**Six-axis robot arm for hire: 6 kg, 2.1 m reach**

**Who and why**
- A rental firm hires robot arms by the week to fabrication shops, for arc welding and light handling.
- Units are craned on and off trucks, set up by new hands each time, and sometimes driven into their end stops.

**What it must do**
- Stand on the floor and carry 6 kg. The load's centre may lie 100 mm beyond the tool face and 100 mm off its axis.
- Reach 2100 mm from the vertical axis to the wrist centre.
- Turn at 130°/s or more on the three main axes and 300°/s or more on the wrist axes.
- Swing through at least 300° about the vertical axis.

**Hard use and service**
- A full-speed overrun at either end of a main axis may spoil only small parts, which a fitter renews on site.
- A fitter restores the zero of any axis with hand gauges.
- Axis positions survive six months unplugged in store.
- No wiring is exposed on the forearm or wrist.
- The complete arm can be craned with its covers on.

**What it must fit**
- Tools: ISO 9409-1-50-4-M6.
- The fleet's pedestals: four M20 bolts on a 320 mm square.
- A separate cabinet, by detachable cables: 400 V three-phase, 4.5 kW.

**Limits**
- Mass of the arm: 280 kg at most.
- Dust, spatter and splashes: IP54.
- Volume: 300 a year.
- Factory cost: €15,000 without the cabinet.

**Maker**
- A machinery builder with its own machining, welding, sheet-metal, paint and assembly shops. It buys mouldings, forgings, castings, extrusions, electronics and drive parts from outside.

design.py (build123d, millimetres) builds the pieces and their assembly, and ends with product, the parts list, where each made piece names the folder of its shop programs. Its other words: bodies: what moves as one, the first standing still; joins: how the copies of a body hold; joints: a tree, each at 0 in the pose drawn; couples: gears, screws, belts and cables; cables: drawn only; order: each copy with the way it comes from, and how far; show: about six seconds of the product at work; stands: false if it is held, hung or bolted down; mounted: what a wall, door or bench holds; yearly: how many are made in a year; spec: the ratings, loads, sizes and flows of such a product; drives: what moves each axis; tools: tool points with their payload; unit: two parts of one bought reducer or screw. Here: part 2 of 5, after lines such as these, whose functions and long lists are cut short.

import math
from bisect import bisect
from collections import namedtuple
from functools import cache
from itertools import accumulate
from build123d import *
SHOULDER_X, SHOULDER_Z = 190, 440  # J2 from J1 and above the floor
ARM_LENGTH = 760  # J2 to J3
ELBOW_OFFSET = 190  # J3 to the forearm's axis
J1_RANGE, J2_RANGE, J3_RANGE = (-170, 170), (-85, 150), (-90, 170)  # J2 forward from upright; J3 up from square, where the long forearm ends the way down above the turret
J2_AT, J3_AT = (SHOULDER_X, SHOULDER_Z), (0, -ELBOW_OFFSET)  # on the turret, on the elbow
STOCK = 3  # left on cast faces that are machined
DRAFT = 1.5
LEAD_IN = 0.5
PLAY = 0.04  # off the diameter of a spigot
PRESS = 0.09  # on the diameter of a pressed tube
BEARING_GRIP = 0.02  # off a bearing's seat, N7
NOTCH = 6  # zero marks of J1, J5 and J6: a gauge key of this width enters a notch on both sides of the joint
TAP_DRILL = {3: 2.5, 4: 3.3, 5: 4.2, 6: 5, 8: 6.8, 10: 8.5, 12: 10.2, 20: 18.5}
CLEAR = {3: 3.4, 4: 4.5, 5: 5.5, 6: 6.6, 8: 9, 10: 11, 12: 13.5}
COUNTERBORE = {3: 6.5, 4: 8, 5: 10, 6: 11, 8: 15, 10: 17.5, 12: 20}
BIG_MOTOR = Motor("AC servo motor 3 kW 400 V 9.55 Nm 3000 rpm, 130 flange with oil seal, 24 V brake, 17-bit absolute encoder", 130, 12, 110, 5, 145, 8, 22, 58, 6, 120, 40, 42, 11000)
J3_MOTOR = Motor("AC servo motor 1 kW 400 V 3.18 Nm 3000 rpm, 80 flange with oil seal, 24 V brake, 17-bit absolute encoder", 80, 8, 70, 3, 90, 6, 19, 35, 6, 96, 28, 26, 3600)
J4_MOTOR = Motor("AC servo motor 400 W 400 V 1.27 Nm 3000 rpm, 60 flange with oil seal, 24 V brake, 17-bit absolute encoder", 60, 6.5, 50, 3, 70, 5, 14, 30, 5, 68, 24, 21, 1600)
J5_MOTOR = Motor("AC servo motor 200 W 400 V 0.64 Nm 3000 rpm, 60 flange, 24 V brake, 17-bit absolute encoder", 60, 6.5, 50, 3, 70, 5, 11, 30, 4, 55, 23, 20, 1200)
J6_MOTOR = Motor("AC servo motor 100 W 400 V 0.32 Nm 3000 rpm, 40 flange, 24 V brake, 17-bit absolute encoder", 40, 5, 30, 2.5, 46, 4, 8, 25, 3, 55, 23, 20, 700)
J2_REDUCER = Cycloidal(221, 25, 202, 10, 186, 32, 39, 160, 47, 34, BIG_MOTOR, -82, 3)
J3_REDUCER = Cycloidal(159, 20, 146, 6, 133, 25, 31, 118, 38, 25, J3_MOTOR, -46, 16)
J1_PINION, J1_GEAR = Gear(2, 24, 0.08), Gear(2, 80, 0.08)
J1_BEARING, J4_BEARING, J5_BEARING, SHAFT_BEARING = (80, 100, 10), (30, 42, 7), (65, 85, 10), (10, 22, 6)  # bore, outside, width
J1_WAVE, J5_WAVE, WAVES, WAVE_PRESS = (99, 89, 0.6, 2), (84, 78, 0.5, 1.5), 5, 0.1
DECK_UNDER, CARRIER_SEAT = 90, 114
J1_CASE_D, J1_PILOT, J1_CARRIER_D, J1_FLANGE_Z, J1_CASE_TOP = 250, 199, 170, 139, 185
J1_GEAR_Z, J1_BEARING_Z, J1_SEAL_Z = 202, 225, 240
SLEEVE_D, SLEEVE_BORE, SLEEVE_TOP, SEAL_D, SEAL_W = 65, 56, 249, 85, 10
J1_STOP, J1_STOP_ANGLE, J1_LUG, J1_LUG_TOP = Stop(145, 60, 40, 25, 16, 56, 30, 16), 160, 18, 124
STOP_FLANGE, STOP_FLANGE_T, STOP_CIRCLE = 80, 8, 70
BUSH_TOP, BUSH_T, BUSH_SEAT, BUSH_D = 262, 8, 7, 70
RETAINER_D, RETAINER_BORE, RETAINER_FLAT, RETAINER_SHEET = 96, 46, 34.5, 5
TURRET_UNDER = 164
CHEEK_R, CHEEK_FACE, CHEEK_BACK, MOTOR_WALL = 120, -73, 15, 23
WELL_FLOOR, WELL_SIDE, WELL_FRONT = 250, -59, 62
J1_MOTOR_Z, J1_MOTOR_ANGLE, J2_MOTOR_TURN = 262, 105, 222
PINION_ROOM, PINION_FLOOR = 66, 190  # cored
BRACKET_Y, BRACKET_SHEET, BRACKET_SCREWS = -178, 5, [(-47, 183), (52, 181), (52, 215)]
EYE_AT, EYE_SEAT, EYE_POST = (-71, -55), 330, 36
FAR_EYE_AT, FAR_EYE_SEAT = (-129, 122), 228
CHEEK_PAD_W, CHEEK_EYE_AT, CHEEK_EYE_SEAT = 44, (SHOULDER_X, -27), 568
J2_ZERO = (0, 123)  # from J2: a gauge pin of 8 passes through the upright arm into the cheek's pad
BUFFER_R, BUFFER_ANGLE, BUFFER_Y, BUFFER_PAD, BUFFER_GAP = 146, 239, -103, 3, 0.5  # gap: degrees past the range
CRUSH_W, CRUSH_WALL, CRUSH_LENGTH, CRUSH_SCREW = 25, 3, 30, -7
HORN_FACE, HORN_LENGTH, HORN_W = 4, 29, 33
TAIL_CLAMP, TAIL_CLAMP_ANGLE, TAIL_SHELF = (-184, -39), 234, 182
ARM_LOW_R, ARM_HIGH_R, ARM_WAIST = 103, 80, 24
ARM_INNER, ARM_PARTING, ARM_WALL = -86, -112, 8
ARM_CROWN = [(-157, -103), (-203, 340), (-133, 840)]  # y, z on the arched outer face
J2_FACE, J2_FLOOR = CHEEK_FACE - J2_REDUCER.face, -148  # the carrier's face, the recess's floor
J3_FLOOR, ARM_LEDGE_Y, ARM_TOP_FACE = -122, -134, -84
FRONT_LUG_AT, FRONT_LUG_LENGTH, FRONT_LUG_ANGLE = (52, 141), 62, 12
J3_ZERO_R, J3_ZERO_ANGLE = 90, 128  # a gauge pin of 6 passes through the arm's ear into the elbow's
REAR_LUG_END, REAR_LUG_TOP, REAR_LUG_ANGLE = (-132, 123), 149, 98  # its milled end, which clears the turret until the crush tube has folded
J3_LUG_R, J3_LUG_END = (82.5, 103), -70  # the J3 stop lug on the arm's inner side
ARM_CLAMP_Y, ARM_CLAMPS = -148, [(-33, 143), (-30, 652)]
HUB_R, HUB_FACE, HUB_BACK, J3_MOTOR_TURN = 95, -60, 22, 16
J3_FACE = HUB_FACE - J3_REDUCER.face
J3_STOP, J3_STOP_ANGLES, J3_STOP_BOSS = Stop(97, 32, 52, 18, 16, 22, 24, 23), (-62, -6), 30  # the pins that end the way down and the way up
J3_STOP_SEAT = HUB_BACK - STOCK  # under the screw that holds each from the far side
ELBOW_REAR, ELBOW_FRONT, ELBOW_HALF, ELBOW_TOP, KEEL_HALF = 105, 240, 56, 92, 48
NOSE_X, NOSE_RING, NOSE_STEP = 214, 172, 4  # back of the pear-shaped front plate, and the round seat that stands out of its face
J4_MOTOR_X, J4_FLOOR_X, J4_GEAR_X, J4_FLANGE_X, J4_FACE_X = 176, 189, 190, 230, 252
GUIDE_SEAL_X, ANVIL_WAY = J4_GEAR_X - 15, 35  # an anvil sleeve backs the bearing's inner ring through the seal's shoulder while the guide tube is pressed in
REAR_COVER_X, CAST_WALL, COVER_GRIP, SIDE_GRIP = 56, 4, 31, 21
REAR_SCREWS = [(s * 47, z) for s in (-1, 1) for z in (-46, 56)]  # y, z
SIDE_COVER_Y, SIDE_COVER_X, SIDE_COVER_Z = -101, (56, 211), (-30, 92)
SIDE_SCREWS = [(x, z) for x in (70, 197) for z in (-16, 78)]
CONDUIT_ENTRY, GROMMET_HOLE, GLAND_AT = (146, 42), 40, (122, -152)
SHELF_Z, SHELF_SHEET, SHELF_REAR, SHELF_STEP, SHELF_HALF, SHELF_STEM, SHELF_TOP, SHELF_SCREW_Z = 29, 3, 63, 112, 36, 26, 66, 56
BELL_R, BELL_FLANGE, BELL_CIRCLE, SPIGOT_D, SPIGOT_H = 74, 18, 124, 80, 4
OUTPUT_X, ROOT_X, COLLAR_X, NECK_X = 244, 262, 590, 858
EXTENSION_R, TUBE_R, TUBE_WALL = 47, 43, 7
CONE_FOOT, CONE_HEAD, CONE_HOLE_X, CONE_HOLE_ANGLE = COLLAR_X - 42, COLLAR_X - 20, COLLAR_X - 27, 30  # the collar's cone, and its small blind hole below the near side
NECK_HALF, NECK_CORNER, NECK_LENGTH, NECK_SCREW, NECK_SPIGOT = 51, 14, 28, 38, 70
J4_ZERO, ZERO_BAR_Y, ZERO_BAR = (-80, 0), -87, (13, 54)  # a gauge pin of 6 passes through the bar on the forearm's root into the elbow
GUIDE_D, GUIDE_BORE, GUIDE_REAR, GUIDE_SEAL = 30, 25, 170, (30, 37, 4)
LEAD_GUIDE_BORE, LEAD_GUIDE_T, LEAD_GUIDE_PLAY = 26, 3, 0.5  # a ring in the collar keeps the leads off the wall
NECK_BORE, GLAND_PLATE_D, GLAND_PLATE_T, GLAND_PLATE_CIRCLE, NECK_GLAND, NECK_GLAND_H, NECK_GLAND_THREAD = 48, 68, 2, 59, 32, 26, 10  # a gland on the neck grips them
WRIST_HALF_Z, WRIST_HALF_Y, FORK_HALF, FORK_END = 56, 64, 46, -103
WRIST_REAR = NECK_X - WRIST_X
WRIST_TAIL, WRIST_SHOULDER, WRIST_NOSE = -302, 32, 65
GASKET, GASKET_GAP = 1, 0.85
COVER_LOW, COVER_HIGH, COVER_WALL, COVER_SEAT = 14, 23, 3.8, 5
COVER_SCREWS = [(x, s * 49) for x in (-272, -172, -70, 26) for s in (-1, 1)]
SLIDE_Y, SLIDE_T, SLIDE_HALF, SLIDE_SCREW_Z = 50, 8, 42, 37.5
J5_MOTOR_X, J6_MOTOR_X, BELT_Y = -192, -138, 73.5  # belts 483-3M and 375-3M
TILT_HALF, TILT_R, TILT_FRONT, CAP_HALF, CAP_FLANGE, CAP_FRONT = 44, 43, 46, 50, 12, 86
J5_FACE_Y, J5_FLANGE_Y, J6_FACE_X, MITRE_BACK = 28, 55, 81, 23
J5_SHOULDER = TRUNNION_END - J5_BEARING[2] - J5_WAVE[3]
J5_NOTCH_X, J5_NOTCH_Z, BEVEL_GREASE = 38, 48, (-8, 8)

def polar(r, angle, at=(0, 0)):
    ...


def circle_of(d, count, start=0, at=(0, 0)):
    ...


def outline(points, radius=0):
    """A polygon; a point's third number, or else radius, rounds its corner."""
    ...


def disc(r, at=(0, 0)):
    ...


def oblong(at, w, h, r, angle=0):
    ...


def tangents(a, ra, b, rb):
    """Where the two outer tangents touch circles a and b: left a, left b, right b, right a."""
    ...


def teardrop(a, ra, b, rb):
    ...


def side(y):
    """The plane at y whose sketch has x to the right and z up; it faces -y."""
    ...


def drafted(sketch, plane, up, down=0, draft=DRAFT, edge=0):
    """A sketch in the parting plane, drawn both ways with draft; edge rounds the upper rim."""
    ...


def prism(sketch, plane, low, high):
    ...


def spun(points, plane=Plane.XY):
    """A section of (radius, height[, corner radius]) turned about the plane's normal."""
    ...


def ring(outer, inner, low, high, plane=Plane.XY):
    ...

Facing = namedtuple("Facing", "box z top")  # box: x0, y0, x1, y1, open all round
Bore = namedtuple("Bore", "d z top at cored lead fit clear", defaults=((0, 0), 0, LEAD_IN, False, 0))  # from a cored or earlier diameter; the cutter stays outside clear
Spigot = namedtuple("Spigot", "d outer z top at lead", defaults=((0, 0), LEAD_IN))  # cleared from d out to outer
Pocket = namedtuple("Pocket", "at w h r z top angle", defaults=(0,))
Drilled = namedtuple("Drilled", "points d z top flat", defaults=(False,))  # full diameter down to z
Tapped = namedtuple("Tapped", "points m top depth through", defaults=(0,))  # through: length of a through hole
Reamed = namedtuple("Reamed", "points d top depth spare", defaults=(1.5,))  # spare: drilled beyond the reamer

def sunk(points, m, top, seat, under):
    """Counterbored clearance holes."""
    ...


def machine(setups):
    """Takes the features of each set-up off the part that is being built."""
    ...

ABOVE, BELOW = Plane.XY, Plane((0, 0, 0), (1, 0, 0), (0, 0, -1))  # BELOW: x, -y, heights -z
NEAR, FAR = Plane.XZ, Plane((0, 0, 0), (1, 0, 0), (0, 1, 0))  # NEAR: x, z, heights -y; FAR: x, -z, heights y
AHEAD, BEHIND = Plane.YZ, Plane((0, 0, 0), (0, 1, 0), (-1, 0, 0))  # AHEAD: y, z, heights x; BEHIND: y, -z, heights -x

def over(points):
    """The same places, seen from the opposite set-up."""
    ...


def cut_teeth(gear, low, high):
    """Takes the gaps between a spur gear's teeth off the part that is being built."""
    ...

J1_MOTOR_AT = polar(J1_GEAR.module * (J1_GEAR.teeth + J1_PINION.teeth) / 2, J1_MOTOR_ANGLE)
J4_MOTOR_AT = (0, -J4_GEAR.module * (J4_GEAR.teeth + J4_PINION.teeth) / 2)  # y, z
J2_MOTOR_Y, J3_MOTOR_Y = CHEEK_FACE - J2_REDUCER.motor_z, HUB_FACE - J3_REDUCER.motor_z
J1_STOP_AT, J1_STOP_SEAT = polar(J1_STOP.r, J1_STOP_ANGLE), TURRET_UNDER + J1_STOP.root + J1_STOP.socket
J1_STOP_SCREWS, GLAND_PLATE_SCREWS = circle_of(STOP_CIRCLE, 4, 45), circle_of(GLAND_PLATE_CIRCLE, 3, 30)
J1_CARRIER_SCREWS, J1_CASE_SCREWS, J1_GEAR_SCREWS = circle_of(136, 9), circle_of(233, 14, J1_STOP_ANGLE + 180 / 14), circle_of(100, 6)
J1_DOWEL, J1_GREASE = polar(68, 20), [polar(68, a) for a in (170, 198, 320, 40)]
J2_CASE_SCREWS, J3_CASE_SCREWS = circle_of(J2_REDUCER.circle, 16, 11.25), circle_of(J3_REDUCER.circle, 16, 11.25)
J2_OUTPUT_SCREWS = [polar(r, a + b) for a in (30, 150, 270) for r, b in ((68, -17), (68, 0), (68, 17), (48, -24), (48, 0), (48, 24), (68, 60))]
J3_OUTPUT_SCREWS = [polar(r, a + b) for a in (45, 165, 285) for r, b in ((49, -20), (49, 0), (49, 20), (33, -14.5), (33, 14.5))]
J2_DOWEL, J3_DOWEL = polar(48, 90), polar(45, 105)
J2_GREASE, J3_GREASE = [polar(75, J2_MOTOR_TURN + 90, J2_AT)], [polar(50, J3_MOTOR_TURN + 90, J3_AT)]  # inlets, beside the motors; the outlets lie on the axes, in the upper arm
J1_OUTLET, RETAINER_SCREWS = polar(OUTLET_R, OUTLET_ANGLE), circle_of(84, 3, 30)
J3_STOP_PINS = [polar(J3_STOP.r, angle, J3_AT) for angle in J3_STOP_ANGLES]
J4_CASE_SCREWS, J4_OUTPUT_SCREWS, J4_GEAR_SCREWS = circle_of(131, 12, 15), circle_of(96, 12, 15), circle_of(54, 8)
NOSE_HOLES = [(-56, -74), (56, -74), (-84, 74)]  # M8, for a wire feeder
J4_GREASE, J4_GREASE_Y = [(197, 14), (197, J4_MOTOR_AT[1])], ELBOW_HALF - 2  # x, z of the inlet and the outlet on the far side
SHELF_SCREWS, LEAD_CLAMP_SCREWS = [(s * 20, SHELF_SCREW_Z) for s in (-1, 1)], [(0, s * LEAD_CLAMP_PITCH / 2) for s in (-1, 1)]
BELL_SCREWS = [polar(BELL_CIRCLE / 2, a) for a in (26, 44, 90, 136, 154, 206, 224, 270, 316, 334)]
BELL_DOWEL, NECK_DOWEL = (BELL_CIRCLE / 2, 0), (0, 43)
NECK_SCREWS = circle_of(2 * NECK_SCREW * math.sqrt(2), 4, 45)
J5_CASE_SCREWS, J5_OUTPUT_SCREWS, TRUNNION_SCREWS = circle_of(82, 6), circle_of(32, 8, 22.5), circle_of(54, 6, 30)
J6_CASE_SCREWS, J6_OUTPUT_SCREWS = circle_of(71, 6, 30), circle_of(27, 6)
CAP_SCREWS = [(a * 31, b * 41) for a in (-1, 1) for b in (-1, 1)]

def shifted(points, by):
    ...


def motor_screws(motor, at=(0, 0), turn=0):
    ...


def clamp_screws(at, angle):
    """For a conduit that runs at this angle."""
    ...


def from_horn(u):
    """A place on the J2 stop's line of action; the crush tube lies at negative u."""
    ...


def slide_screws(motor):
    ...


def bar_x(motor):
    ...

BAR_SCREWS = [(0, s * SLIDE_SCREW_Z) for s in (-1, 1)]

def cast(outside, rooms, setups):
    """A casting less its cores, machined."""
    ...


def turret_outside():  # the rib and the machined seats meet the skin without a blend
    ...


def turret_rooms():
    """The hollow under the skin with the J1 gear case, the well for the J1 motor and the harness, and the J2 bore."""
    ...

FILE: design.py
def turret_cuts():
    under, rv, (mx, my) = -TURRET_UNDER, J2_REDUCER, J1_MOTOR_AT
    far_j2 = over([J2_AT])[0]
    floor, shoulder = WELL_FLOOR + STOCK, J1_BEARING_Z + J1_BEARING[2] + J1_WAVE[3]
    return {
        "grease holes": (ABOVE, [Drilled(J1_GREASE, TAP_DRILL[6], J1_BEARING_Z, floor), Tapped(J1_GREASE, 6, floor, 10)]),
        "underside": (BELOW, [
            Facing((-178, -178, 190, 178), under, under + STOCK + 1), Bore(J1_PILOT, -J1_CASE_TOP - 1, under, cored=J1_PILOT - 8, lead=1, fit=True),
            Bore(J1_BEARING[1], -shoulder, -J1_BEARING_Z - 1, cored=SEAL_D - 8, fit=True),
            Bore(SEAL_D, -J1_SEAL_Z - SEAL_W, -shoulder, cored=SLEEVE_BORE - 8, lead=1, fit=True), Tapped(over(J1_CASE_SCREWS), 10, under, 18),
            Bore(J1_STOP.shank, -J1_STOP_SEAT - 1, under, over([J1_STOP_AT])[0], lead=0, fit=True), Pocket((178, 0), 28, NOTCH, NOTCH / 2, under - 4, under)]),
        "top": (ABOVE, [
            Pocket((mx, my), 144, 152, 10, J1_MOTOR_Z, J1_MOTOR_Z + STOCK),
            Bore(BIG_MOTOR.pilot, J1_MOTOR_Z - 7, J1_MOTOR_Z, J1_MOTOR_AT, PINION_ROOM - 8, fit=True),
            Bore(80, BUSH_TOP, BUSH_TOP + STOCK, cored=SLEEVE_BORE - 8, lead=0), Spigot(76, RETAINER_D + 2, BUSH_TOP, BUSH_TOP + STOCK, lead=0),
            Bore(BUSH_D, BUSH_TOP - BUSH_SEAT, BUSH_TOP, cored=SLEEVE_BORE - 8, lead=1), Bore(SLEEVE_BORE, J1_SEAL_Z + 6, BUSH_TOP - BUSH_SEAT, cored=SLEEVE_BORE - 8, lead=0),
            Tapped(motor_screws(BIG_MOTOR, J1_MOTOR_AT), 8, J1_MOTOR_Z, 16), Tapped(RETAINER_SCREWS, 4, BUSH_TOP, 6.2),
            Bore(44, EYE_SEAT, EYE_SEAT + STOCK + 1, EYE_AT, lead=0), Tapped([EYE_AT], 12, EYE_SEAT, 24),
            Bore(34, FAR_EYE_SEAT, FAR_EYE_SEAT + STOCK + 1, FAR_EYE_AT, lead=0), Tapped([FAR_EYE_AT], 12, FAR_EYE_SEAT, 24),
            Bore(STOP_FLANGE + 2, J1_STOP_SEAT, J1_MOTOR_Z + 7, J1_STOP_AT, lead=0), Bore(J1_STOP.shank + 0.6, J1_STOP_SEAT - 1, J1_STOP_SEAT, J1_STOP_AT, J1_STOP.shank - 2, 0.3), Tapped(shifted(J1_STOP_SCREWS, J1_STOP_AT), 5, J1_STOP_SEAT, 10),
            Drilled([CHEEK_EYE_AT], 32, CHEEK_EYE_SEAT, CHEEK_EYE_SEAT + STOCK + 1, True), Tapped([CHEEK_EYE_AT], 12, CHEEK_EYE_SEAT, 24),
            Pocket(TAIL_CLAMP, 74, 25, 10, TAIL_SHELF, TAIL_SHELF + 28, TAIL_CLAMP_ANGLE + 90), Tapped(clamp_screws(TAIL_CLAMP, TAIL_CLAMP_ANGLE), 5, TAIL_SHELF, 11)]),
        "near": (NEAR, [
            Spigot(rv.pilot - 14, 2 * CHEEK_R + 6, -CHEEK_FACE, 10 - CHEEK_FACE, J2_AT, 0), Bore(rv.pilot, -CHEEK_FACE - rv.rear, -CHEEK_FACE, J2_AT, rv.pilot - 8, 1, True, 160),
            Bore(BIG_MOTOR.pilot, -J2_MOTOR_Y - 4, MOTOR_WALL - J2_MOTOR_Y, J2_AT, 100, 0, True),
            Tapped(shifted(J2_CASE_SCREWS, J2_AT), 10, -CHEEK_FACE, 18),
            Pocket((SHOULDER_X, CHEEK_EYE_SEAT - 5), CHEEK_PAD_W + 16, 20, 10, -CHEEK_FACE, STOCK - CHEEK_FACE), Reamed(shifted([J2_ZERO], J2_AT), 8, -CHEEK_FACE, 12),
            Pocket(from_horn(-26), 52, CRUSH_W + 15, 6, -BUFFER_Y, CRUSH_W + 1 - BUFFER_Y, BUFFER_ANGLE + 90), Tapped([from_horn(CRUSH_SCREW)], 5, -BUFFER_Y, 10.5),
            Facing((-75, 160, 80, 240), -BRACKET_Y, STOCK - BRACKET_Y), Tapped(BRACKET_SCREWS, 6, -BRACKET_Y, 11)]),
        "far": (FAR, [
            Bore(178, J2_MOTOR_Y, J2_MOTOR_Y + STOCK, far_j2, BIG_MOTOR.pilot - 2, 0), Bore(BIG_MOTOR.pilot, J2_MOTOR_Y - 2, J2_MOTOR_Y, far_j2, BIG_MOTOR.pilot - 2),
            Tapped(over(motor_screws(BIG_MOTOR, J2_AT, J2_MOTOR_TURN)), 8, J2_MOTOR_Y, 15), Tapped(over(J2_GREASE), 6, J2_MOTOR_Y, 0, MOTOR_WALL)])}


def make_turret():
    return cast(turret_outside(), turret_rooms(), turret_cuts())


# ================================================================ upper arm
J3_ON_ARM = (0, ARM_LENGTH)
ARM_HOLES = [(-60, 110), (-40, 121), (-20, 122), (-55, 685), (5, 671)]  # the milling fixture holds by them, and the recesses drain through them
J2_SEAT, J3_SEAT = -J2_FLOOR - 10.5, -J3_FLOOR - 8.5  # under the heads in the recesses


def arm_plan(inset):
    """Straight at the back and hollow at the front, between the two bosses."""
    ra, rb = ARM_LOW_R - inset, ARM_HIGH_R - inset
    back_low, back_high, *_ = tangents((0, 0), ra, J3_ON_ARM, rb)
    front_low, front_high = polar(ra, 28), polar(rb, -25, J3_ON_ARM)
    with BuildSketch() as sketch:
        with BuildLine():
            Line(back_high, back_low)
            ThreePointArc(back_low, (0, -ra), front_low)
            Spline(front_low, (55 - inset, 150), (ARM_WAIST - inset, 400), (46 - inset, 630), front_high, tangents=(polar(1, 118), polar(1, 65)))
            ThreePointArc(front_high, (0, ARM_LENGTH + rb), back_high)
        make_face()
    return sketch.sketch


def arm_crown(inset):
    """All that lies under the arched outer face."""
    arch = Edge.make_three_point_arc(*[(y + inset, z) for y, z in ARM_CROWN])
    a, b = arch.position_at(-0.03), arch.position_at(1.03)
    with BuildSketch() as sketch:
        with BuildLine():
            ThreePointArc(a, arch @ 0.5, b)
            Polyline(b, (0, b.Y), (0, a.Y), a)
        make_face()
    return prism(sketch.sketch, AHEAD, -200, 200)


def j3_lug():
    """Between the two stop pins' ends of travel; its draft leaves half a degree past the range."""
    clear = math.degrees(math.asin(J3_STOP.buffer / 2 / J3_STOP.r))
    first, last = J3_STOP_ANGLES[1] + J3_RANGE[1] + clear, J3_STOP_ANGLES[0] + J3_RANGE[0] + 360 - clear
    corners = ((ARM_HIGH_R - 10, first, 0), (J3_LUG_R[1], first, 3), (J3_LUG_R[1], last, 3), (ARM_HIGH_R - 10, last, 0))
    return outline([(*polar(r, angle, J3_ON_ARM), radius) for r, angle, radius in corners])


def rear_lug():
    """Its face lies flat on the J2 buffer, just past the range."""
    angle = BUFFER_ANGLE + J2_RANGE[0] - BUFFER_GAP
    face = [polar(CRUSH_LENGTH + BUFFER_PAD - HORN_FACE, angle - 90, polar(r, angle)) for r in (ARM_LOW_R + 8, BUFFER_R + CRUSH_W / 2 + 4)]
    return outline([*face, (REAR_LUG_END[0] - STOCK - 4, REAR_LUG_TOP), (face[0][0], REAR_LUG_TOP)], 4)


@cache
def arm_outside():
    depth, slope = 100, math.tan(math.radians(DRAFT))
    with BuildPart() as outer:
        loft([side(ARM_PARTING) * arm_plan(-1), side(ARM_PARTING - depth) * arm_plan(depth * slope - 1)])
        add(arm_crown(0), mode=Mode.INTERSECT)
        fillet(outer.faces().filter_by(lambda f: f.normal_at().Y < -0.9).edges(), 13)
    with BuildPart() as inner:
        loft([side(ARM_PARTING) * arm_plan(-1), side(ARM_INNER) * arm_plan((ARM_INNER - ARM_PARTING) * slope - 1)])
        fillet(inner.faces().sort_by(Axis.Y)[-1].edges(), 11)
    parting = side(ARM_PARTING)
    with BuildPart() as part:
        add([outer.part, inner.part])
        add(drafted(disc(ARM_HIGH_R - 2, J3_ON_ARM), parting, 0, ARM_TOP_FACE + STOCK - ARM_PARTING))
        add(drafted(oblong(FRONT_LUG_AT, FRONT_LUG_LENGTH, 46, 5, FRONT_LUG_ANGLE), parting, 16, 12, edge=3))  # front lug: it meets the turret 5 degrees past the range, far below the floor that the robot stands on
        add(drafted(rear_lug(), parting, 17, 7, edge=2))
        add(drafted(oblong(polar(J3_ZERO_R - 8, J3_ZERO_ANGLE, J3_ON_ARM), 34, 18, 4, J3_ZERO_ANGLE), parting, 8, 14))  # the ear for the J3 zero pin
        add(drafted(j3_lug(), parting, 3, J3_LUG_END - ARM_PARTING))
        for x, z in ((-31, 242), (-29, 566)):
            add(drafted(oblong((x, z), 72, 24, 8), side(-180), 40, 0) & arm_crown(-1.5))  # label pads
    return part.part


@cache
def arm_rooms():
    """One core from recess to recess, and the reliefs round the two reducers."""
    w = ARM_WALL
    with BuildPart() as core:
        add(prism(arm_plan(w + 1) & oblong((0, 396), 300, 510, 0), NEAR, -ARM_INNER + w, 220) & arm_crown(w))
        fillet(core.edges().filter_by(lambda e: e.length > 400), 6)
        add(prism(oblong((-25, 130), 200, 60, 0), NEAR, 0, -J2_FLOOR + STOCK), mode=Mode.SUBTRACT)
        add(prism(oblong((-25, 665), 200, 60, 0), NEAR, 0, -ARM_CLAMP_Y), mode=Mode.SUBTRACT)
        add(drafted(teardrop((0, 0), 89, (-34, 128), 47), side(J2_FLOOR - STOCK), 75, 0, 1.1))
        add(drafted(teardrop(J3_ON_ARM, 65, (-30, 662), 42), side(J3_FLOOR - STOCK), 95, 0, 1.1))
        add(prism(oblong((-25, 650), 200, 36, 0), NEAR, 0, -ARM_CLAMP_Y), mode=Mode.SUBTRACT)  # the upper clamp's pad
        add(prism(oblong((-25, 685), 200, 50, 0) - disc(66, J3_ON_ARM), NEAR, 0, -ARM_LEDGE_Y), mode=Mode.SUBTRACT)  # the ledge in the upper recess
        add(prism(oblong((-25, 95), 200, 10, 0), NEAR, 0, 2 * STOCK - J2_FLOOR), mode=Mode.SUBTRACT)  # the rib across the lower one
        add(prism(oblong(ARM_CLAMPS[0], 72, 24, 6), NEAR, -ARM_CLAMP_Y, STOCK + 1 - J2_FLOOR))  # the lower clamp's seat
    relief = drafted(disc(J2_REDUCER.outside / 2 + 1), side(ARM_PARTING + 40), 40, 0)
    seat = Pos(0, 0, ARM_LENGTH) * spun([(0, J3_FACE + STOCK), (55, J3_FACE + STOCK), (56, J3_FACE + 5 + STOCK), (65, J3_FACE + 5 + STOCK), (65.5, -70), (0, -70)], FAR)
    return [core.part, relief + seat]


def arm_cuts():
    top, upper = over([J3_ON_ARM])[0], shifted(J3_OUTPUT_SCREWS, J3_ON_ARM)
    (x, z), (dx, dz) = polar(FRONT_LUG_LENGTH / 2, FRONT_LUG_ANGLE, FRONT_LUG_AT), polar(1, FRONT_LUG_ANGLE)
    lug_end = Plane((x, ARM_PARTING - 2, z), (-dz, 0, dx), (dx, 0, dz))
    return {
        "fixture holes": (NEAR, [Drilled(ARM_HOLES, TAP_DRILL[10], -ARM_INNER - 1, STOCK - J2_FLOOR)]),
        "inside": (FAR, [
            Bore(J2_REDUCER.outside + 8, J2_FACE + 5, ARM_INNER, cored=J2_REDUCER.outside - 6, lead=0), Bore(J2_REDUCER.outside, J2_FACE + 5, ARM_PARTING, lead=0),
            Bore(J2_REDUCER.output, J2_FACE, J2_FACE + 5, fit=True),
            Bore(2 * J3_LUG_R[0], ARM_TOP_FACE, J3_LUG_END, top, J3_REDUCER.pilot - 8, 0), Bore(J3_REDUCER.pilot + 4, J3_FACE + 5, ARM_TOP_FACE, top, J3_REDUCER.output - 8, 1),
            Bore(J3_REDUCER.output, J3_FACE, J3_FACE + 5, top, fit=True)]),
        "outside": (NEAR, [
            Bore(168, -J2_FLOOR, STOCK - J2_FLOOR, lead=0), *[Bore(COUNTERBORE[10], J2_SEAT, -J2_FLOOR, p, lead=0) for p in J2_OUTPUT_SCREWS],
            Bore(122, -J3_FLOOR, STOCK - J3_FLOOR, J3_ON_ARM, lead=0), *[Bore(COUNTERBORE[8], J3_SEAT, -J3_FLOOR, p, lead=0) for p in upper],
            Pocket(polar(6, REAR_LUG_ANGLE + 90, REAR_LUG_END), 76, 12, 6, -ARM_PARTING - 13, 18 - ARM_PARTING, REAR_LUG_ANGLE)]),
        "screws": (NEAR, [Drilled(J2_OUTPUT_SCREWS, CLEAR[10], -J2_FACE - 1, J2_SEAT), Drilled(upper, CLEAR[8], -J3_FACE - 1, J3_SEAT),
                          Tapped([p for at in ARM_CLAMPS for p in clamp_screws(at, 90)], 5, -ARM_CLAMP_Y, 12),
                          Drilled([(0, 0)], TAP_DRILL[6], -J2_FACE - 1, -J2_FLOOR), Tapped([(0, 0)], 6, -J2_FLOOR, 10),
                          Drilled([J3_ON_ARM], TAP_DRILL[6], -J3_FACE - 1, -J3_FLOOR), Tapped([J3_ON_ARM], 6, -J3_FLOOR, 10)]),
        "dowels": (FAR, [Reamed(over([J2_DOWEL]), 10, J2_FACE, 11, 0.5), Reamed(over(shifted([J3_DOWEL], J3_ON_ARM)), 8, J3_FACE, 9, 0.5),
                         Reamed(over([J2_ZERO]), 8, ARM_INNER, ARM_INNER - J2_FLOOR + STOCK + 1, 0.5), Reamed(over([polar(J3_ZERO_R, J3_ZERO_ANGLE, J3_ON_ARM)]), 6, ARM_PARTING + 14, 23, 0.5)]),
        "front lug": (lug_end, [Tapped([(-13, 0), (13, 0)], 6, 0, 12)])}


def make_upper_arm():
    return cast(arm_outside(), arm_rooms(), arm_cuts())


# ================================================================ elbow
@cache
def elbow_outside():
    middle, front, rear, lean = side(0), ELBOW_FRONT + STOCK, ELBOW_REAR - STOCK, 0.7
    keel = [(10, -271), (146, -232), (NOSE_X + 10, -106), (NOSE_X + 10, -40), (rear - 1.5, -40), (rear - 1.5, -130), (10, -130)]
    waist = [(x + (lean if k in (0, 4, 5, 6) else -lean), z + (lean if k < 3 else -lean)) for k, (x, z) in enumerate(keel)]
    flank_ = [(14, -240), (120, -213), (NOSE_X - 16, -86), (NOSE_X - 16, -44), (rear, -44), (rear, -131.5), (14, -131.5)]
    nose = outline([(0, ELBOW_TOP + 3, 0), (-84, 90, 10), (-98, 74, 10), (-98, -4, 10), (-80, -48, 40), (-32, -122, 14), (0, -123.5, 0), (32, -122, 14), (80, -48, 40), (83, 0, 0), (80, 50, 40), (46, 93, 24)])
    with BuildPart() as part:
        add(drafted(disc(HUB_R, J3_AT), middle, STOCK - HUB_FACE, HUB_BACK))
        loft([side(y) * outline(points) for y, points in ((-KEEL_HALF, flank_), (-25, waist), (0, keel), (25, waist), (KEEL_HALF, flank_))], ruled=True)
        add(drafted(oblong((0, -ELBOW_OFFSET), 110, 190, 5), side(HUB_BACK + 40), 40, 0), mode=Mode.SUBTRACT)  # room for the J3 motor
        add(drafted(outline([(rear - 2, -64, 3), (NOSE_X + 8, -64, 0), (NOSE_X + 8, ELBOW_TOP + 1, 0), (rear - 2, ELBOW_TOP + 1, 3)]), middle, ELBOW_HALF + STOCK, ELBOW_HALF))
        add(prism(nose, AHEAD, NOSE_X - 3, front + 3) & drafted(oblong(((NOSE_X + front) / 2, 0), front - NOSE_X + 3, 300, 0), middle, 110, 110, 1.1))
        skirt = outline([(ELBOW_HALF - 1, -58), (KEEL_HALF - 2, -96), (2 - KEEL_HALF, -96), (1 - ELBOW_HALF, -58)])
        add(prism(skirt, AHEAD, rear - 3, NOSE_X + 8) & drafted(oblong((rear + 78.2, -70), 160, 80, 0), middle, 60, 60))  # the box slopes into the neck, and carries the rear cover's rim
        for angle, pin in zip(J3_STOP_ANGLES, J3_STOP_PINS):
            add(drafted(teardrop(polar(68, angle, J3_AT), J3_STOP_BOSS + 12, pin, J3_STOP_BOSS), middle, STOCK - HUB_FACE - 0.5, HUB_BACK - 0.5, 5, 2))
        add(drafted(outline([(50, -245), (140, -228), (60, -301)], 4), middle, 14, 14, edge=3))  # the web from the keel to the lower pin's boss
        add(drafted(outline([(148, -99), (189, -99), (131, -184)], 4), side(4 - KEEL_HALF), 8, 0, edge=2))  # the rib on the neck's flank
        add(drafted(oblong(polar(J3_ZERO_R + 3, J3_ZERO_ANGLE, J3_AT), 20, 18, 4, J3_ZERO_ANGLE), middle, STOCK - HUB_FACE - 0.5, 0))  # the ear for the J3 zero pin
    return part.part


@cache
def elbow_rooms():
    """The J4 motor's room with the way down to the J3 motor and the gear case, the J3 bore, and the stop pins' sockets."""
    wall = J4_MOTOR_X - STOCK
    with BuildPart() as room:
        add(prism(oblong((0, -8), 84, 184, 10), AHEAD, ELBOW_REAR - 35, wall))
        add(prism(outline([(116, -92, 0), (203, -92, 4), (147, -172, 8), (80, -172, 8), (70, -141, 4), (116, -141, 6)]), NEAR, -37, 37))  # it ends above the stop pin's socket
        add(ring(J4_MOTOR.pilot - 2 * STOCK, 0, wall - 5, 207, AHEAD.shift_origin((0, *J4_MOTOR_AT))))
        add(prism(oblong(CONDUIT_ENTRY, 48, 52, 14), NEAR, 30, ELBOW_HALF + 25))
        add(spun([(0, wall - 5), (14, wall - 5), (14, J4_FLOOR_X + STOCK), (38, J4_FLOOR_X + STOCK, 3), (38, 208), (45, 208), (45, 220), (52, 220), (52, ELBOW_FRONT + 30), (0, ELBOW_FRONT + 30)], AHEAD))
    r, seat = J3_REDUCER.pilot / 2 - STOCK, -HUB_FACE - J3_REDUCER.rear + STOCK
    bore = spun([(0, 90), (r - 1, 90), (r, -HUB_FACE), (r, seat, 3), (32, seat), (32, -J3_MOTOR_Y - STOCK), (63, -J3_MOTOR_Y - STOCK, 3), (64, 0), (62, -70), (0, -70)], Plane((0, 0, -ELBOW_OFFSET), (1, 0, 0), (0, -1, 0)))
    r, floor = J3_STOP.shank / 2 - STOCK, STOCK - HUB_FACE - J3_STOP.root - J3_STOP.socket
    sockets = [Pos(x, 0, z) * spun([(0, floor), (r, floor, 2), (r, 85), (0, 85)], NEAR) for x, z in J3_STOP_PINS]
    return [room.part, bore, *sockets]


def elbow_cuts():
    rv, far_j3, pinion, zero = J3_REDUCER, over([J3_AT])[0], over([J4_MOTOR_AT])[0], polar(J3_ZERO_R, J3_ZERO_ANGLE, J3_AT)
    plate = ELBOW_FRONT - NOSE_STEP

    def rear_face(s, top):
        return Pocket((ELBOW_REAR - 10, -9 * s), 226, 20, 10, -0.5, top, 90)
    return {
        "near": (NEAR, [
            Spigot(rv.pilot - 14, rv.outside + 6, -HUB_FACE, 14 - HUB_FACE, J3_AT, 0), Bore(rv.pilot, -HUB_FACE - rv.rear, -HUB_FACE, J3_AT, rv.pilot - 8, 1, True),
            Bore(rv.pilot - 4, -HUB_FACE - rv.rear, STOCK - HUB_FACE - rv.rear, J3_AT, 62, 0), Bore(J3_MOTOR.pilot, -J3_MOTOR_Y - 4, -HUB_FACE - rv.rear, J3_AT, 62, fit=True),
            Tapped(shifted(J3_CASE_SCREWS, J3_AT), 6, -HUB_FACE, 14),
            *[Bore(d, -HUB_FACE, STOCK - HUB_FACE, p, lead=0) for d, p in ((52, J3_STOP_PINS[0]), (52, J3_STOP_PINS[1]), (34, zero))],
            *[Bore(J3_STOP.shank, -HUB_FACE - J3_STOP.root - J3_STOP.socket, -HUB_FACE, p, fit=True) for p in J3_STOP_PINS], Reamed([zero], 6, -HUB_FACE, 10),
            Pocket((151, 15), 122, 180, 6, ELBOW_HALF, ELBOW_HALF + STOCK), rear_face(1, ELBOW_HALF + STOCK), Tapped(SIDE_SCREWS[2:], 5, ELBOW_HALF, 11)]),
        "far": (FAR, [
            Bore(120, J3_MOTOR_Y, J3_MOTOR_Y + STOCK, far_j3, J3_MOTOR.pilot - 2, 0), rear_face(-1, ELBOW_HALF),
            Tapped(over(motor_screws(J3_MOTOR, J3_AT, J3_MOTOR_TURN)), 6, J3_MOTOR_Y, 14), Tapped(over(J3_GREASE), 6, J3_MOTOR_Y, 0, -rv.motor_z - rv.rear),
            *sunk(over(J3_STOP_PINS), 8, KEEL_HALF, J3_STOP_SEAT, HUB_FACE + J3_STOP.root + J3_STOP.socket),
            Drilled(over([GLAND_AT]), 30, KEEL_HALF - 1.5, KEEL_HALF, True), Tapped(over([GLAND_AT]), 20, KEEL_HALF - 1.5, 0, 12),
            Drilled(over(J4_GREASE), 12, J4_GREASE_Y, ELBOW_HALF, True), Drilled(over(J4_GREASE), TAP_DRILL[6], 20, J4_GREASE_Y), Tapped(over(J4_GREASE), 6, J4_GREASE_Y, 10)]),
        "front": (AHEAD, [
            Facing((-102, -128, 88, 100), ELBOW_FRONT, ELBOW_FRONT + STOCK + 2), Spigot(NOSE_RING, 264, plate, ELBOW_FRONT), Bore(143, J4_FLANGE_X, ELBOW_FRONT, cored=102),
            Bore(110, 217, J4_FLANGE_X, cored=88, fit=True), Bore(96, 205, 217, cored=74, lead=0), Bore(82, J4_FLOOR_X, 205, cored=26, lead=0),
            Bore(J4_BEARING[1] - BEARING_GRIP, J4_GEAR_X - 9, J4_FLOOR_X, cored=26, fit=True),
            Bore(ANVIL_WAY, J4_MOTOR_X - 4, J4_GEAR_X - 9, cored=26, lead=0), Reamed([J4_ZERO], 6, ELBOW_FRONT, 10),
            Tapped(J4_CASE_SCREWS, 5, J4_FLANGE_X, 9.5), Tapped([(s * 22, -108) for s in (-1, 1)], 8, plate, 10), Tapped(NOSE_HOLES, 8, plate, 0, plate - NOSE_X + 1)]),
        "rear": (BEHIND, [
            *[Pocket(at, w, h, 5, -J4_MOTOR_X, STOCK - J4_MOTOR_X) for at, w, h in ((pinion, 61.5, 61.5), ((0, -(SHELF_Z + SHELF_TOP) / 2 - 2), 2 * SHELF_STEM + 4, SHELF_TOP - SHELF_Z + 10))],
            Bore(J4_MOTOR.pilot, -210, -J4_MOTOR_X, pinion, J4_MOTOR.pilot - 8, fit=True), Bore(J4_MOTOR.pilot - 4, -210, -207, pinion, lead=0), Tapped(over(motor_screws(J4_MOTOR, J4_MOTOR_AT)), 5, -J4_MOTOR_X, 9),
            Bore(GUIDE_SEAL[1], -GUIDE_SEAL_X - GUIDE_SEAL[2], STOCK - J4_MOTOR_X, cored=ANVIL_WAY - 1, fit=True), Tapped(over(SHELF_SCREWS), 4, -J4_MOTOR_X, 8), Tapped(over(REAR_SCREWS), 5, -ELBOW_REAR, 11)])}


def make_elbow_housing():
    return cast(elbow_outside(), elbow_rooms(), elbow_cuts())


def rear_cover_body(wall):
    """Its near side is flat for the side cover, and its underside rises to clear the hub."""
    def level(x, inset, low):
        half, near_, top = ELBOW_HALF - inset, ELBOW_HALF - inset + (-6 if wall else STOCK), ELBOW_TOP - inset
        return AHEAD.offset(x) * outline([(-near_, top), (half, top), (half, -56), (42 - inset, low + inset), (inset - 42, low + inset), (-near_, -56)], 6)
    with BuildPart() as part:
        loft([level(ELBOW_REAR + STOCK + bool(wall), wall, -110), level(REAR_COVER_X + wall, wall + 1.2, -94 - wall / 4)], ruled=True)
    return part.part

@cache
def rear_cover_rooms():
    with BuildPart() as room:
        add(rear_cover_body(CAST_WALL))
        for y, z in REAR_SCREWS:
            add(drafted(oblong((y * 1.17, z), 30, 16, 7), AHEAD.offset(REAR_COVER_X), 55, 0, 1.1), mode=Mode.SUBTRACT)
    return [room.part]


def rear_cover_cuts():
    return {
        "rim": (AHEAD, [Facing((-64, -112, 60, 96), ELBOW_REAR, ELBOW_REAR + STOCK)]),
        "back": (BEHIND, sunk(over(REAR_SCREWS), 5, -REAR_COVER_X, COVER_GRIP - ELBOW_REAR, -ELBOW_REAR)),
        "side": (NEAR, [Facing((REAR_COVER_X - 4, -70, ELBOW_REAR + 4, 96), ELBOW_HALF, ELBOW_HALF + STOCK), Tapped(shifted(SIDE_SCREWS[:2], (GASKET_GAP, 0)), 5, ELBOW_HALF, 10)])}


def make_elbow_rear_cover():
    return cast(rear_cover_body(0), rear_cover_rooms(), rear_cover_cuts())


def side_cover_body(wall):
    (x0, x1), (z0, z1) = SIDE_COVER_X, SIDE_COVER_Z
    level = lambda y, rear, front, sides: side(y) * oblong(((x0 + rear + x1 - front) / 2, (z0 + z1) / 2 + 2 * (sides > 10)), x1 - x0 - rear - front - 2 * wall, z1 - z0 - 2 * (sides + wall), 8 - wall / 2)
    with BuildPart() as part:  # the bevel behind keeps it off the upper arm, even when a J3 stop pin has bent
        loft([level(-ELBOW_HALF + STOCK + bool(wall), 0, 0, 0), level(SIDE_COVER_Y + 22 + wall / 2, 2.5, 2, 3), level(SIDE_COVER_Y + wall, 22 - wall / 2, 3, 20 - wall / 2)], ruled=True)
    return part.part


@cache
def side_cover_rooms():
    middle = (sum(SIDE_COVER_X) / 2, sum(SIDE_COVER_Z) / 2)
    with BuildPart() as room:
        add(side_cover_body(CAST_WALL))
        for x, z in SIDE_SCREWS:
            corner = (x + math.copysign(12, x - middle[0]), z + math.copysign(12, z - middle[1]))
            add(drafted(oblong(corner, 40, 40, 8), side(SIDE_COVER_Y), 0, 55), mode=Mode.SUBTRACT)
    return [room.part]


def side_cover_cuts():
    (x0, x1), (z0, z1) = SIDE_COVER_X, SIDE_COVER_Z
    return {
        "rim": (FAR, [Facing((x0 - 4, -z1 - 4, x1 + 4, -z0 + 4), -ELBOW_HALF, STOCK - ELBOW_HALF)]),
        "outside": (NEAR, [*sunk(SIDE_SCREWS, 5, -SIDE_COVER_Y, ELBOW_HALF + SIDE_GRIP, ELBOW_HALF), Bore(GROMMET_HOLE, -SIDE_COVER_Y - CAST_WALL - 2, -SIDE_COVER_Y, CONDUIT_ENTRY)])}


def make_elbow_side_cover():
    return cast(side_cover_body(0), side_cover_rooms(), side_cover_cuts())


# ================================================================ forearm
POCKET_R, POCKET_Y, RIB_HALF = 50, 37, 17


def bell(x, r):
    """The section of a bolted bell, from its face at x to a tube of radius r."""
    return [(0, x - STOCK - 2), (BELL_R, x - STOCK - 2), (BELL_R, x + 12, 30), (66, x + 58, 40), (r, x + 102, 40)]


def between(x0, x1):
    """End faces with draft from the middle plane."""
    return drafted(oblong(((x0 + x1) / 2, 0), x1 - x0, 200, 0), side(0), 85, 85, 1.1)


def bell_trim(x):
    """Four cast pockets round the screws and the round boss on the rib, on the part that is being built."""
    corners = [prism(outline([(s * POCKET_Y, t * RIB_HALF, 4), (s * 80, t * (RIB_HALF - 1.2), 0), (s * 80, t * 80, 0), (s * POCKET_Y, t * 80, 0)]), AHEAD, x + BELL_FLANGE, x + 112) for s in (-1, 1) for t in (-1, 1)]
    core = spun([(0, x), (POCKET_R, x), (POCKET_R, x + 112), (0, x + 112)], AHEAD)
    floor = between(x - 20, x + BELL_FLANGE + 2.6)
    add([c - core - floor for c in corners], mode=Mode.SUBTRACT)
    add(drafted(disc(11, (x + 35, 0)), side(-55), 17, 0, edge=1))


def collar_pad(x):
    return drafted(oblong((x, -4), 17, 36, 3), side(-60), 15.5, 0)


def bell_cuts(x, mark, recess):
    """Its face, and the seats of its ten screws."""
    seat = x + BELL_FLANGE
    seats = [Pocket((seat + 4, s * z), h, 8, 4, y, BELL_R, 90) for s in (-1, 1) for z, h, y in ((32, 27, 48), (57, 44, 38))]
    slot = [Pocket((seat + 50, 0), 100, 28, 6, POCKET_R + 0.5, BELL_R)]
    return {
        "root": (BEHIND, [Facing((ZERO_BAR_Y - 3, -80, 80, 80), -x, STOCK + 2 - x), Bore(SPIGOT_D, -x - recess, -x, cored=62, fit=True),
                          Drilled(over(BELL_SCREWS), CLEAR[6], -seat - 3, -x), Reamed([BELL_DOWEL], 6, -x, 9)]),
        "near": (NEAR, [*seats, Drilled([(mark, z) for z in (-15, -4, 7)], 3.3, 71, 77)]), "far": (FAR, seats), "top": (ABOVE, slot), "bottom": (BELOW, slot)}


@cache
def extension_outside():
    end = COLLAR_X + STOCK
    with BuildPart() as part:
        add(spun([*bell(ROOT_X, EXTENSION_R), (EXTENSION_R, CONE_FOOT, 14), (BELL_R, CONE_HEAD, 6), (BELL_R, end + 2), (0, end + 2)], AHEAD) & between(ROOT_X - STOCK - 1, end + 1))
        add(ring(SPIGOT_D + 2 * STOCK, 0, COLLAR_X, end + 9, AHEAD) & between(ROOT_X, end + SPIGOT_H))
        bell_trim(ROOT_X)
        add([collar_pad(COLLAR_X - 7), drafted(oblong((ROOT_X + (ZERO_BAR[0] - STOCK) / 2, 0), ZERO_BAR[0] + STOCK, ZERO_BAR[1], 3), side(-60), -60 - ZERO_BAR_Y, 0, edge=2)])
    return part.part


def tube_room(x0, x1, r, ends):
    return [spun([(0, x0 - 35), (ends[0], x0 - 35), (ends[0], x0 + 12, 4), (r + 3, x0 + 22, 4), (r + 3, x0 + 70, 20), (r, x0 + 100, 20), (r, x1 - 30, 10), (ends[1], x1 - 14, 6), (ends[1], x1 + 35), (0, x1 + 35)], AHEAD)]


def extension_rooms():
    return tube_room(ROOT_X, COLLAR_X, EXTENSION_R - TUBE_WALL, (33, 33))


def extension_cuts():
    cuts, end = bell_cuts(ROOT_X, COLLAR_X - 7, SPIGOT_H + 1), COLLAR_X + SPIGOT_H
    cuts["root"][1].append(Reamed([J4_ZERO], 6, -ROOT_X, ZERO_BAR[0] + 1, 0.5))
    rise = (BELL_R - EXTENSION_R) / (CONE_HEAD - CONE_FOOT)
    on_cone = Plane((CONE_HOLE_X, -EXTENSION_R - rise * (CONE_HOLE_X - CONE_FOOT), 0), (0, 0, 1), (-rise, -1, 0))  # square to it, so that the drill doesn't walk
    return {**cuts, "cone": (Plane(Rot(CONE_HOLE_ANGLE, 0, 0) * on_cone.location), [Drilled([(0, 0)], 4, -4, 0, True)]), "collar": (AHEAD, [
        Facing((-48, -48, 48, 48), end, end + STOCK), Spigot(SPIGOT_D - PLAY, 164, COLLAR_X, end), Tapped(BELL_SCREWS, 6, COLLAR_X, 14), Reamed([BELL_DOWEL], 6, COLLAR_X, 8)])}


def make_forearm_extension():
    return cast(extension_outside(), extension_rooms(), extension_cuts())


@cache
def tube_outside():
    a, b, end = NECK_HALF, NECK_HALF - NECK_CORNER, NECK_X + SPIGOT_H + STOCK
    neck = outline([(a, -b), (a, b), (b, a - 0.5), (0, a + 0.5, 0), (-b, a - 0.5), (-a, b), (-a, -b), (-b, -a + 0.5), (0, -a - 0.5, 0), (b, -a + 0.5)], 3)
    rear = NECK_X - NECK_LENGTH - 2.2
    with BuildPart() as part:
        add(spun([*bell(COLLAR_X, TUBE_R), (TUBE_R, rear - 6, 6), (TUBE_R + 4, rear + 2), (0, rear + 2)], AHEAD) & between(COLLAR_X - STOCK - 1, end))
        bell_trim(COLLAR_X)
        add(collar_pad(COLLAR_X + 6.5))
        add(prism(neck, AHEAD, rear - 2, end + 2) & between(rear, end))
    return part.part


def tube_rooms():
    return tube_room(COLLAR_X, NECK_X, TUBE_R - TUBE_WALL, (33, NECK_BORE / 2))


def tube_cuts():
    cuts, end, seat = bell_cuts(COLLAR_X, COLLAR_X + 7, SPIGOT_H + LEAD_GUIDE_T + LEAD_GUIDE_PLAY), NECK_X + SPIGOT_H, NECK_X - NECK_LENGTH
    for name in ("near", "far"):
        cuts[name] = (cuts[name][0], cuts[name][1] + [Pocket((seat - 4, s * 43), 33, 8, 4, NECK_SCREW - 7, NECK_HALF, 90) for s in (-1, 1)])
    return {**cuts, "neck": (AHEAD, [Facing((-55, -55, 55, 55), end, end + STOCK), Spigot(NECK_SPIGOT - PLAY, 136, NECK_X, end),
                                     Drilled(NECK_SCREWS, CLEAR[8], seat - 3, NECK_X), Reamed([NECK_DOWEL], 6, NECK_X, 8), Tapped(GLAND_PLATE_SCREWS, 4, end, 9.5)])}


def make_forearm_tube():
    return cast(tube_outside(), tube_rooms(), tube_cuts())


# ================================================================ wrist
def wrist_plan(inset=0):
    """The outline of the cheeks and covers: a blunt tail and a round nose."""
    h, shoulder, corner = WRIST_HALF_Z - inset, WRIST_SHOULDER - inset * 0.3, WRIST_REAR + inset * 0.7
    with BuildSketch() as sketch:
        with BuildLine():
            Polyline((shoulder, h), (corner, h), (WRIST_TAIL + inset * 1.07, 0), (corner, -h), (shoulder, -h))
            ThreePointArc((shoulder, -h), (WRIST_NOSE - inset, 0), (shoulder, h))
        make_face()
        fillet(sketch.vertices(), 8)
    return sketch.sketch


@cache
def wrist_outside():
    return drafted(wrist_plan(-1), side(0), WRIST_HALF_Y + STOCK, WRIST_HALF_Y + STOCK, 1.1)


@cache
def wrist_rooms():
    """The motors' room, the fork's gap and the step for the forearm's flange."""
    front, through = FORK_END - 6, WRIST_HALF_Y + 25
    with BuildPart() as room:
        add(prism(outline([(WRIST_REAR + 14, -49, 4), (front - 12, -49, 4), (front, -28, 4), (front, 28, 4), (front - 12, 49, 4), (WRIST_REAR + 14, 49, 4)]), NEAR, -42, 42))
        add(drafted(oblong((-184, 0), 144, 67, 8), side(0), through, through, 1.1))
        add(ring(58, 0, WRIST_REAR - 10, WRIST_REAR + 20, AHEAD))
        add(prism(oblong((WRIST_REAR - STOCK - 25, 0), 50, 2 * NECK_HALF + 3, 0), Plane.XY, -70, 70))
    with BuildPart() as gap:
        add(prism(outline([(FORK_END - 19, -70), (90, -70), (90, 70), (FORK_END - 19, 70), (FORK_END, 30, 10), (FORK_END, -30, 10)]), NEAR, -FORK_HALF, FORK_HALF))
        for x, w in ((-82, 18), (-58, 18)):  # two pockets in each cheek, with a rib between them
            add(prism(oblong((x, 0), w, 76, 8), NEAR, -FORK_HALF - 6, FORK_HALF + 6))
        add(spun([(0, -through), (32, -through), (33.5, 0), (32, through), (0, through)], NEAR))
    return [room.part, gap.part]


def wrist_cuts():
    def cheek(motor, x):
        return [Facing((WRIST_TAIL - 4, -60, WRIST_NOSE + 4, 60), WRIST_HALF_Y, WRIST_HALF_Y + STOCK + 0.5), Pocket((-185, 0), 150, 2 * SLIDE_HALF + 3, 6, SLIDE_Y, WRIST_HALF_Y),
                Tapped(COVER_SCREWS, 4, WRIST_HALF_Y, 9), Tapped(shifted(slide_screws(motor), (x, 0)) + shifted(BAR_SCREWS, (x + bar_x(motor), 0)), 4, SLIDE_Y, 0, 8)]
    return {
        "far": (FAR, [*cheek(J5_MOTOR, J5_MOTOR_X), Bore(94, J5_FLANGE_Y, WRIST_HALF_Y, cored=62), Bore(72, FORK_HALF - 1, J5_FLANGE_Y, cored=62, fit=True),
                      Tapped(J5_CASE_SCREWS, 5, J5_FLANGE_Y, 0, J5_FLANGE_Y - FORK_HALF)]),
        "near": (NEAR, [*cheek(J6_MOTOR, J6_MOTOR_X), Bore(J5_BEARING[1], J5_SHOULDER, WRIST_HALF_Y, cored=62, fit=True), Bore(J5_WAVE[1] - 1, FORK_HALF - 1, J5_SHOULDER, cored=62, lead=0)]),
        "rear": (BEHIND, [Pocket((0, 0), 2 * NECK_HALF + 2, 140, 10, -WRIST_REAR, STOCK - WRIST_REAR), Bore(NECK_SPIGOT, -WRIST_REAR - 15, -WRIST_REAR, cored=56, fit=True),
                          Tapped(NECK_SCREWS, 8, -WRIST_REAR, 0, 14), Reamed(over([NECK_DOWEL]), 6, -WRIST_REAR, 9)]),
        "top": (ABOVE, [Pocket((J5_NOTCH_X, -FORK_HALF - 3), 18, NOTCH, NOTCH / 2, J5_NOTCH_Z, WRIST_HALF_Z + 1, 90)])}


def make_wrist_housing():
    return cast(wrist_outside(), wrist_rooms(), wrist_cuts())


def cover_body(wall):
    """A wrist cover on z = 0: bevelled all round, with a raised panel over the belt; with wall, the room under it."""
    def level(rear, nose, half):
        h = half - wall * 0.6
        return outline([(nose - 17, h), (rear + 17, h), (rear, 0), (rear + 17, -h), (nose - 17, -h), (nose, 0)], 9)
    low, high = COVER_LOW - wall, COVER_HIGH - wall
    with BuildPart() as roof:
        loft([Plane.XY.offset(z) * level(*sizes) for z, sizes in ((-9 - wall, (WRIST_TAIL - 12 + wall, 104, WRIST_HALF_Z + 13)), (low, (WRIST_TAIL + 9 + wall, 50 - wall / 2, 48)))], ruled=True)
        loft([Plane.XY.offset(z) * level(*sizes) for z, sizes in ((low - 2, (-238 + wall / 3, 54 - wall / 2, 49)), (high, (-203 + wall / 3, 22, 42)))], ruled=True)
    return drafted(wrist_plan(wall), Plane.XY.offset(-STOCK - bool(wall)), 40, 0) & roof.part


@cache
def cover_rooms():
    with BuildPart() as room:
        add(cover_body(COVER_WALL))
        for x, y in COVER_SCREWS:
            add(drafted(oblong((x, y * 1.16), 34, 19, 10, 90), Plane.XY.offset(30), 0, 36), mode=Mode.SUBTRACT)
    return [room.part]


def cover_cuts():
    notches = [Pocket((x, y * 1.1), 21.8, 12, 6, COVER_SEAT, COVER_HIGH, 90) for x, y in COVER_SCREWS]
    return {"rim": (BELOW, [Facing((WRIST_TAIL - 4, -60, WRIST_NOSE + 4, 60), 0, STOCK)]),
            "outside": (ABOVE, [*notches, Drilled(COVER_SCREWS, CLEAR[4], -1, COVER_SEAT)])}


def make_wrist_cover():
    return cast(cover_body(0), cover_rooms(), cover_cuts())


@cache
def tilt_outside():
    front, r = TILT_FRONT + STOCK + 1, TILT_R + 1
    plan = outline([(-r, -r, 30), (16, -r, 8), (22, -CAP_HALF - 1, 4), (front, -CAP_HALF - 1, 3), (front, CAP_HALF + 1, 3), (22, CAP_HALF + 1, 4), (16, r, 8), (-r, r, 30)])
    return drafted(plan, side(0), TILT_HALF + STOCK, TILT_HALF + STOCK, 1.1)


def tilt_rooms():
    return [spun([(0, -70), (35, -70), (33.5, -J5_FACE_Y - 6, 3), (0, -J5_FACE_Y - 6)], NEAR), spun([(0, -17), (19, -17, 3), (19.5, 0), (18, 75), (0, 75)], NEAR)]


def tilt_cuts():
    face = Facing((-50, -56, 56, 56), TILT_HALF, TILT_HALF + STOCK)
    port = lambda p: [Drilled([p], TAP_DRILL[6], 16, TILT_R + 1), Tapped([p], 6, TILT_R + 1, 11)]  # the mitre gears' grease goes in at one and out at the other
    return {
        "far": (FAR, [face, Bore(76, J5_FACE_Y + 3, TILT_HALF, cored=64), Bore(70, J5_FACE_Y + 3, J5_FACE_Y + 6, lead=0), Bore(56, J5_FACE_Y, J5_FACE_Y + 3, fit=True)]),
        "near": (NEAR, [face, Bore(44, 8 - J5_FACE_Y, TILT_HALF, fit=True), Drilled(J5_OUTPUT_SCREWS, CLEAR[6], -J5_FACE_Y - 1, 8 - J5_FACE_Y), Tapped(TRUNNION_SCREWS, 4, TILT_HALF, 10)]),
        "front": (AHEAD, [Facing((-50, -56, 50, 56), TILT_FRONT, TILT_FRONT + STOCK + 1), Bore(50, TILT_FRONT - 7, TILT_FRONT, fit=True), Bore(32, 12, TILT_FRONT - 7, lead=0),
                          Tapped(J6_CASE_SCREWS, 4, TILT_FRONT, 8), Tapped(CAP_SCREWS, 5, TILT_FRONT, 10)]),
        "top": (ABOVE, [Pocket((J5_NOTCH_X, 6 - TILT_HALF), 22, NOTCH, NOTCH / 2, J5_NOTCH_Z, CAP_HALF + 1, 90), *port(BEVEL_GREASE)]),
        "bottom": (BELOW, port(over([BEVEL_GREASE])[0]))}


def make_tilting_body():
    return cast(tilt_outside(), tilt_rooms(), tilt_cuts())


# ================================================================ turned pieces: sections of (radius, height)
def tip_r(gear):
    return gear.module * (gear.teeth / 2 + 1)


def stepped(outside, inside=(), edge=LEAD_IN):
    """A turned section from (diameter, from, to) steps outside and inside, with every standing edge broken."""
    corners = [(d / 2, z) for d, *ends in outside for z in ends] + ([(d / 2, z) for d, *ends in inside for z in ends][::-1] or [(0, outside[-1][2]), (0, outside[0][1])])
    points = []
    for a, b, c in zip(corners[-1:] + corners, corners, corners[1:] + corners[:1]):
        standing = (b[0] - a[0]) * (c[1] - b[1]) - (b[1] - a[1]) * (c[0] - b[0]) > 0.9 * math.dist(a, b) * math.dist(b, c)
        size = min(edge, math.dist(a, b) * 0.4, math.dist(b, c) * 0.4)
        toward = lambda p: tuple(u + (v - u) * size / math.dist(b, p) for u, v in zip(b, p))
        points += [toward(a), toward(c)] if standing and b[0] and size > 0.19 else [b]
    return points


def turned(section_, setups=None):
    with BuildPart() as part:
        add(spun(section_))
        machine(setups or {})
    return part.part


SLEEVE = stepped([(SLEEVE_D + 4, DECK_UNDER - 6, DECK_UNDER), (SLEEVE_D + PRESS, DECK_UNDER, CARRIER_SEAT), (SLEEVE_D - 0.1, CARRIER_SEAT + 2, SLEEVE_TOP)], [(SLEEVE_BORE, DECK_UNDER - 6, SLEEVE_TOP)], 1.6)


def make_cable_sleeve():
    return turned(SLEEVE)


def stop_pin(stop, *flange):
    """z = 0 is the mouth of its socket; a short cone eases the finger's root."""
    r = stop.finger / 2
    points = stepped([*flange, (stop.shank - PLAY, -stop.root - stop.socket, -stop.root), (stop.finger, -stop.root, stop.out)], edge=1)
    k = points.index((r, -stop.root))
    return [*points[:k], (r + 2, -stop.root), (r, 4 - stop.root), *points[k + 1:]]


STOP_FLANGE_TOP = J1_STOP.root + J1_STOP.socket + STOP_FLANGE_T
J1_STOP_PIN, J3_STOP_PIN = stop_pin(J1_STOP, (STOP_FLANGE, -STOP_FLANGE_TOP, STOP_FLANGE_T - STOP_FLANGE_TOP)), stop_pin(J3_STOP)


def j1_pin_cuts():
    return {"flange": (BELOW, [Drilled(J1_STOP_SCREWS, CLEAR[5], STOP_FLANGE_TOP - STOP_FLANGE_T - 1, STOP_FLANGE_TOP)])}


def make_j1_stop_pin():  # it is drawn out from above to be looked at or renewed, and its bore lets a bent finger pass
    return turned(J1_STOP_PIN, j1_pin_cuts())


def j3_pin_cuts():
    return {"tail": (BELOW, [Tapped([(0, 0)], 8, J3_STOP.root + J3_STOP.socket, 17)])}


def make_j3_stop_pin():
    return turned(J3_STOP_PIN, j3_pin_cuts())


J1_GEAR_TOP, J1_GEAR_BORE, J1_GEAR_HOLES = J1_GEAR_Z + 18, 80, circle_of(128, 3, 30)  # the holes hold it on the mill
J1_GEAR_BLANK = stepped([(2 * tip_r(J1_GEAR), J1_GEAR_Z, J1_GEAR_TOP), (86, J1_GEAR_TOP, J1_BEARING_Z)], [(J1_GEAR_BORE, J1_GEAR_Z, J1_BEARING_Z)])


def j1_gear_cuts():
    return {"holes": (ABOVE, [Drilled(points, d, J1_GEAR_Z - 1, J1_GEAR_TOP) for points, d in ((J1_GEAR_HOLES, TAP_DRILL[10]), (J1_GEAR_SCREWS, CLEAR[6]))]),
            "seats": (ABOVE, [Drilled(J1_GEAR_SCREWS, COUNTERBORE[6], J1_GEAR_TOP - 6.5, J1_GEAR_TOP, True)])}


def make_j1_centre_gear():
    with BuildPart() as part:
        add(spun(J1_GEAR_BLANK))
        cut_teeth(J1_GEAR, J1_GEAR_Z - 1, J1_GEAR_TOP + 1)
        machine(j1_gear_cuts())
    return part.part


J1_PINION_TEETH = (BIG_MOTOR.reach - 20, BIG_MOTOR.reach + 2)  # from the motor's flange
J1_PINION_BLANK = stepped([(36, BIG_MOTOR.pilot_h + 1, J1_PINION_TEETH[0]), (2 * tip_r(J1_PINION), *J1_PINION_TEETH)], [(BIG_MOTOR.shaft, BIG_MOTOR.pilot_h + 1, J1_PINION_TEETH[1])])
J4_PINION_TEETH, J4_PINION_HUB, J4_PINION_SCREW = (14.5, 27), 28, 9
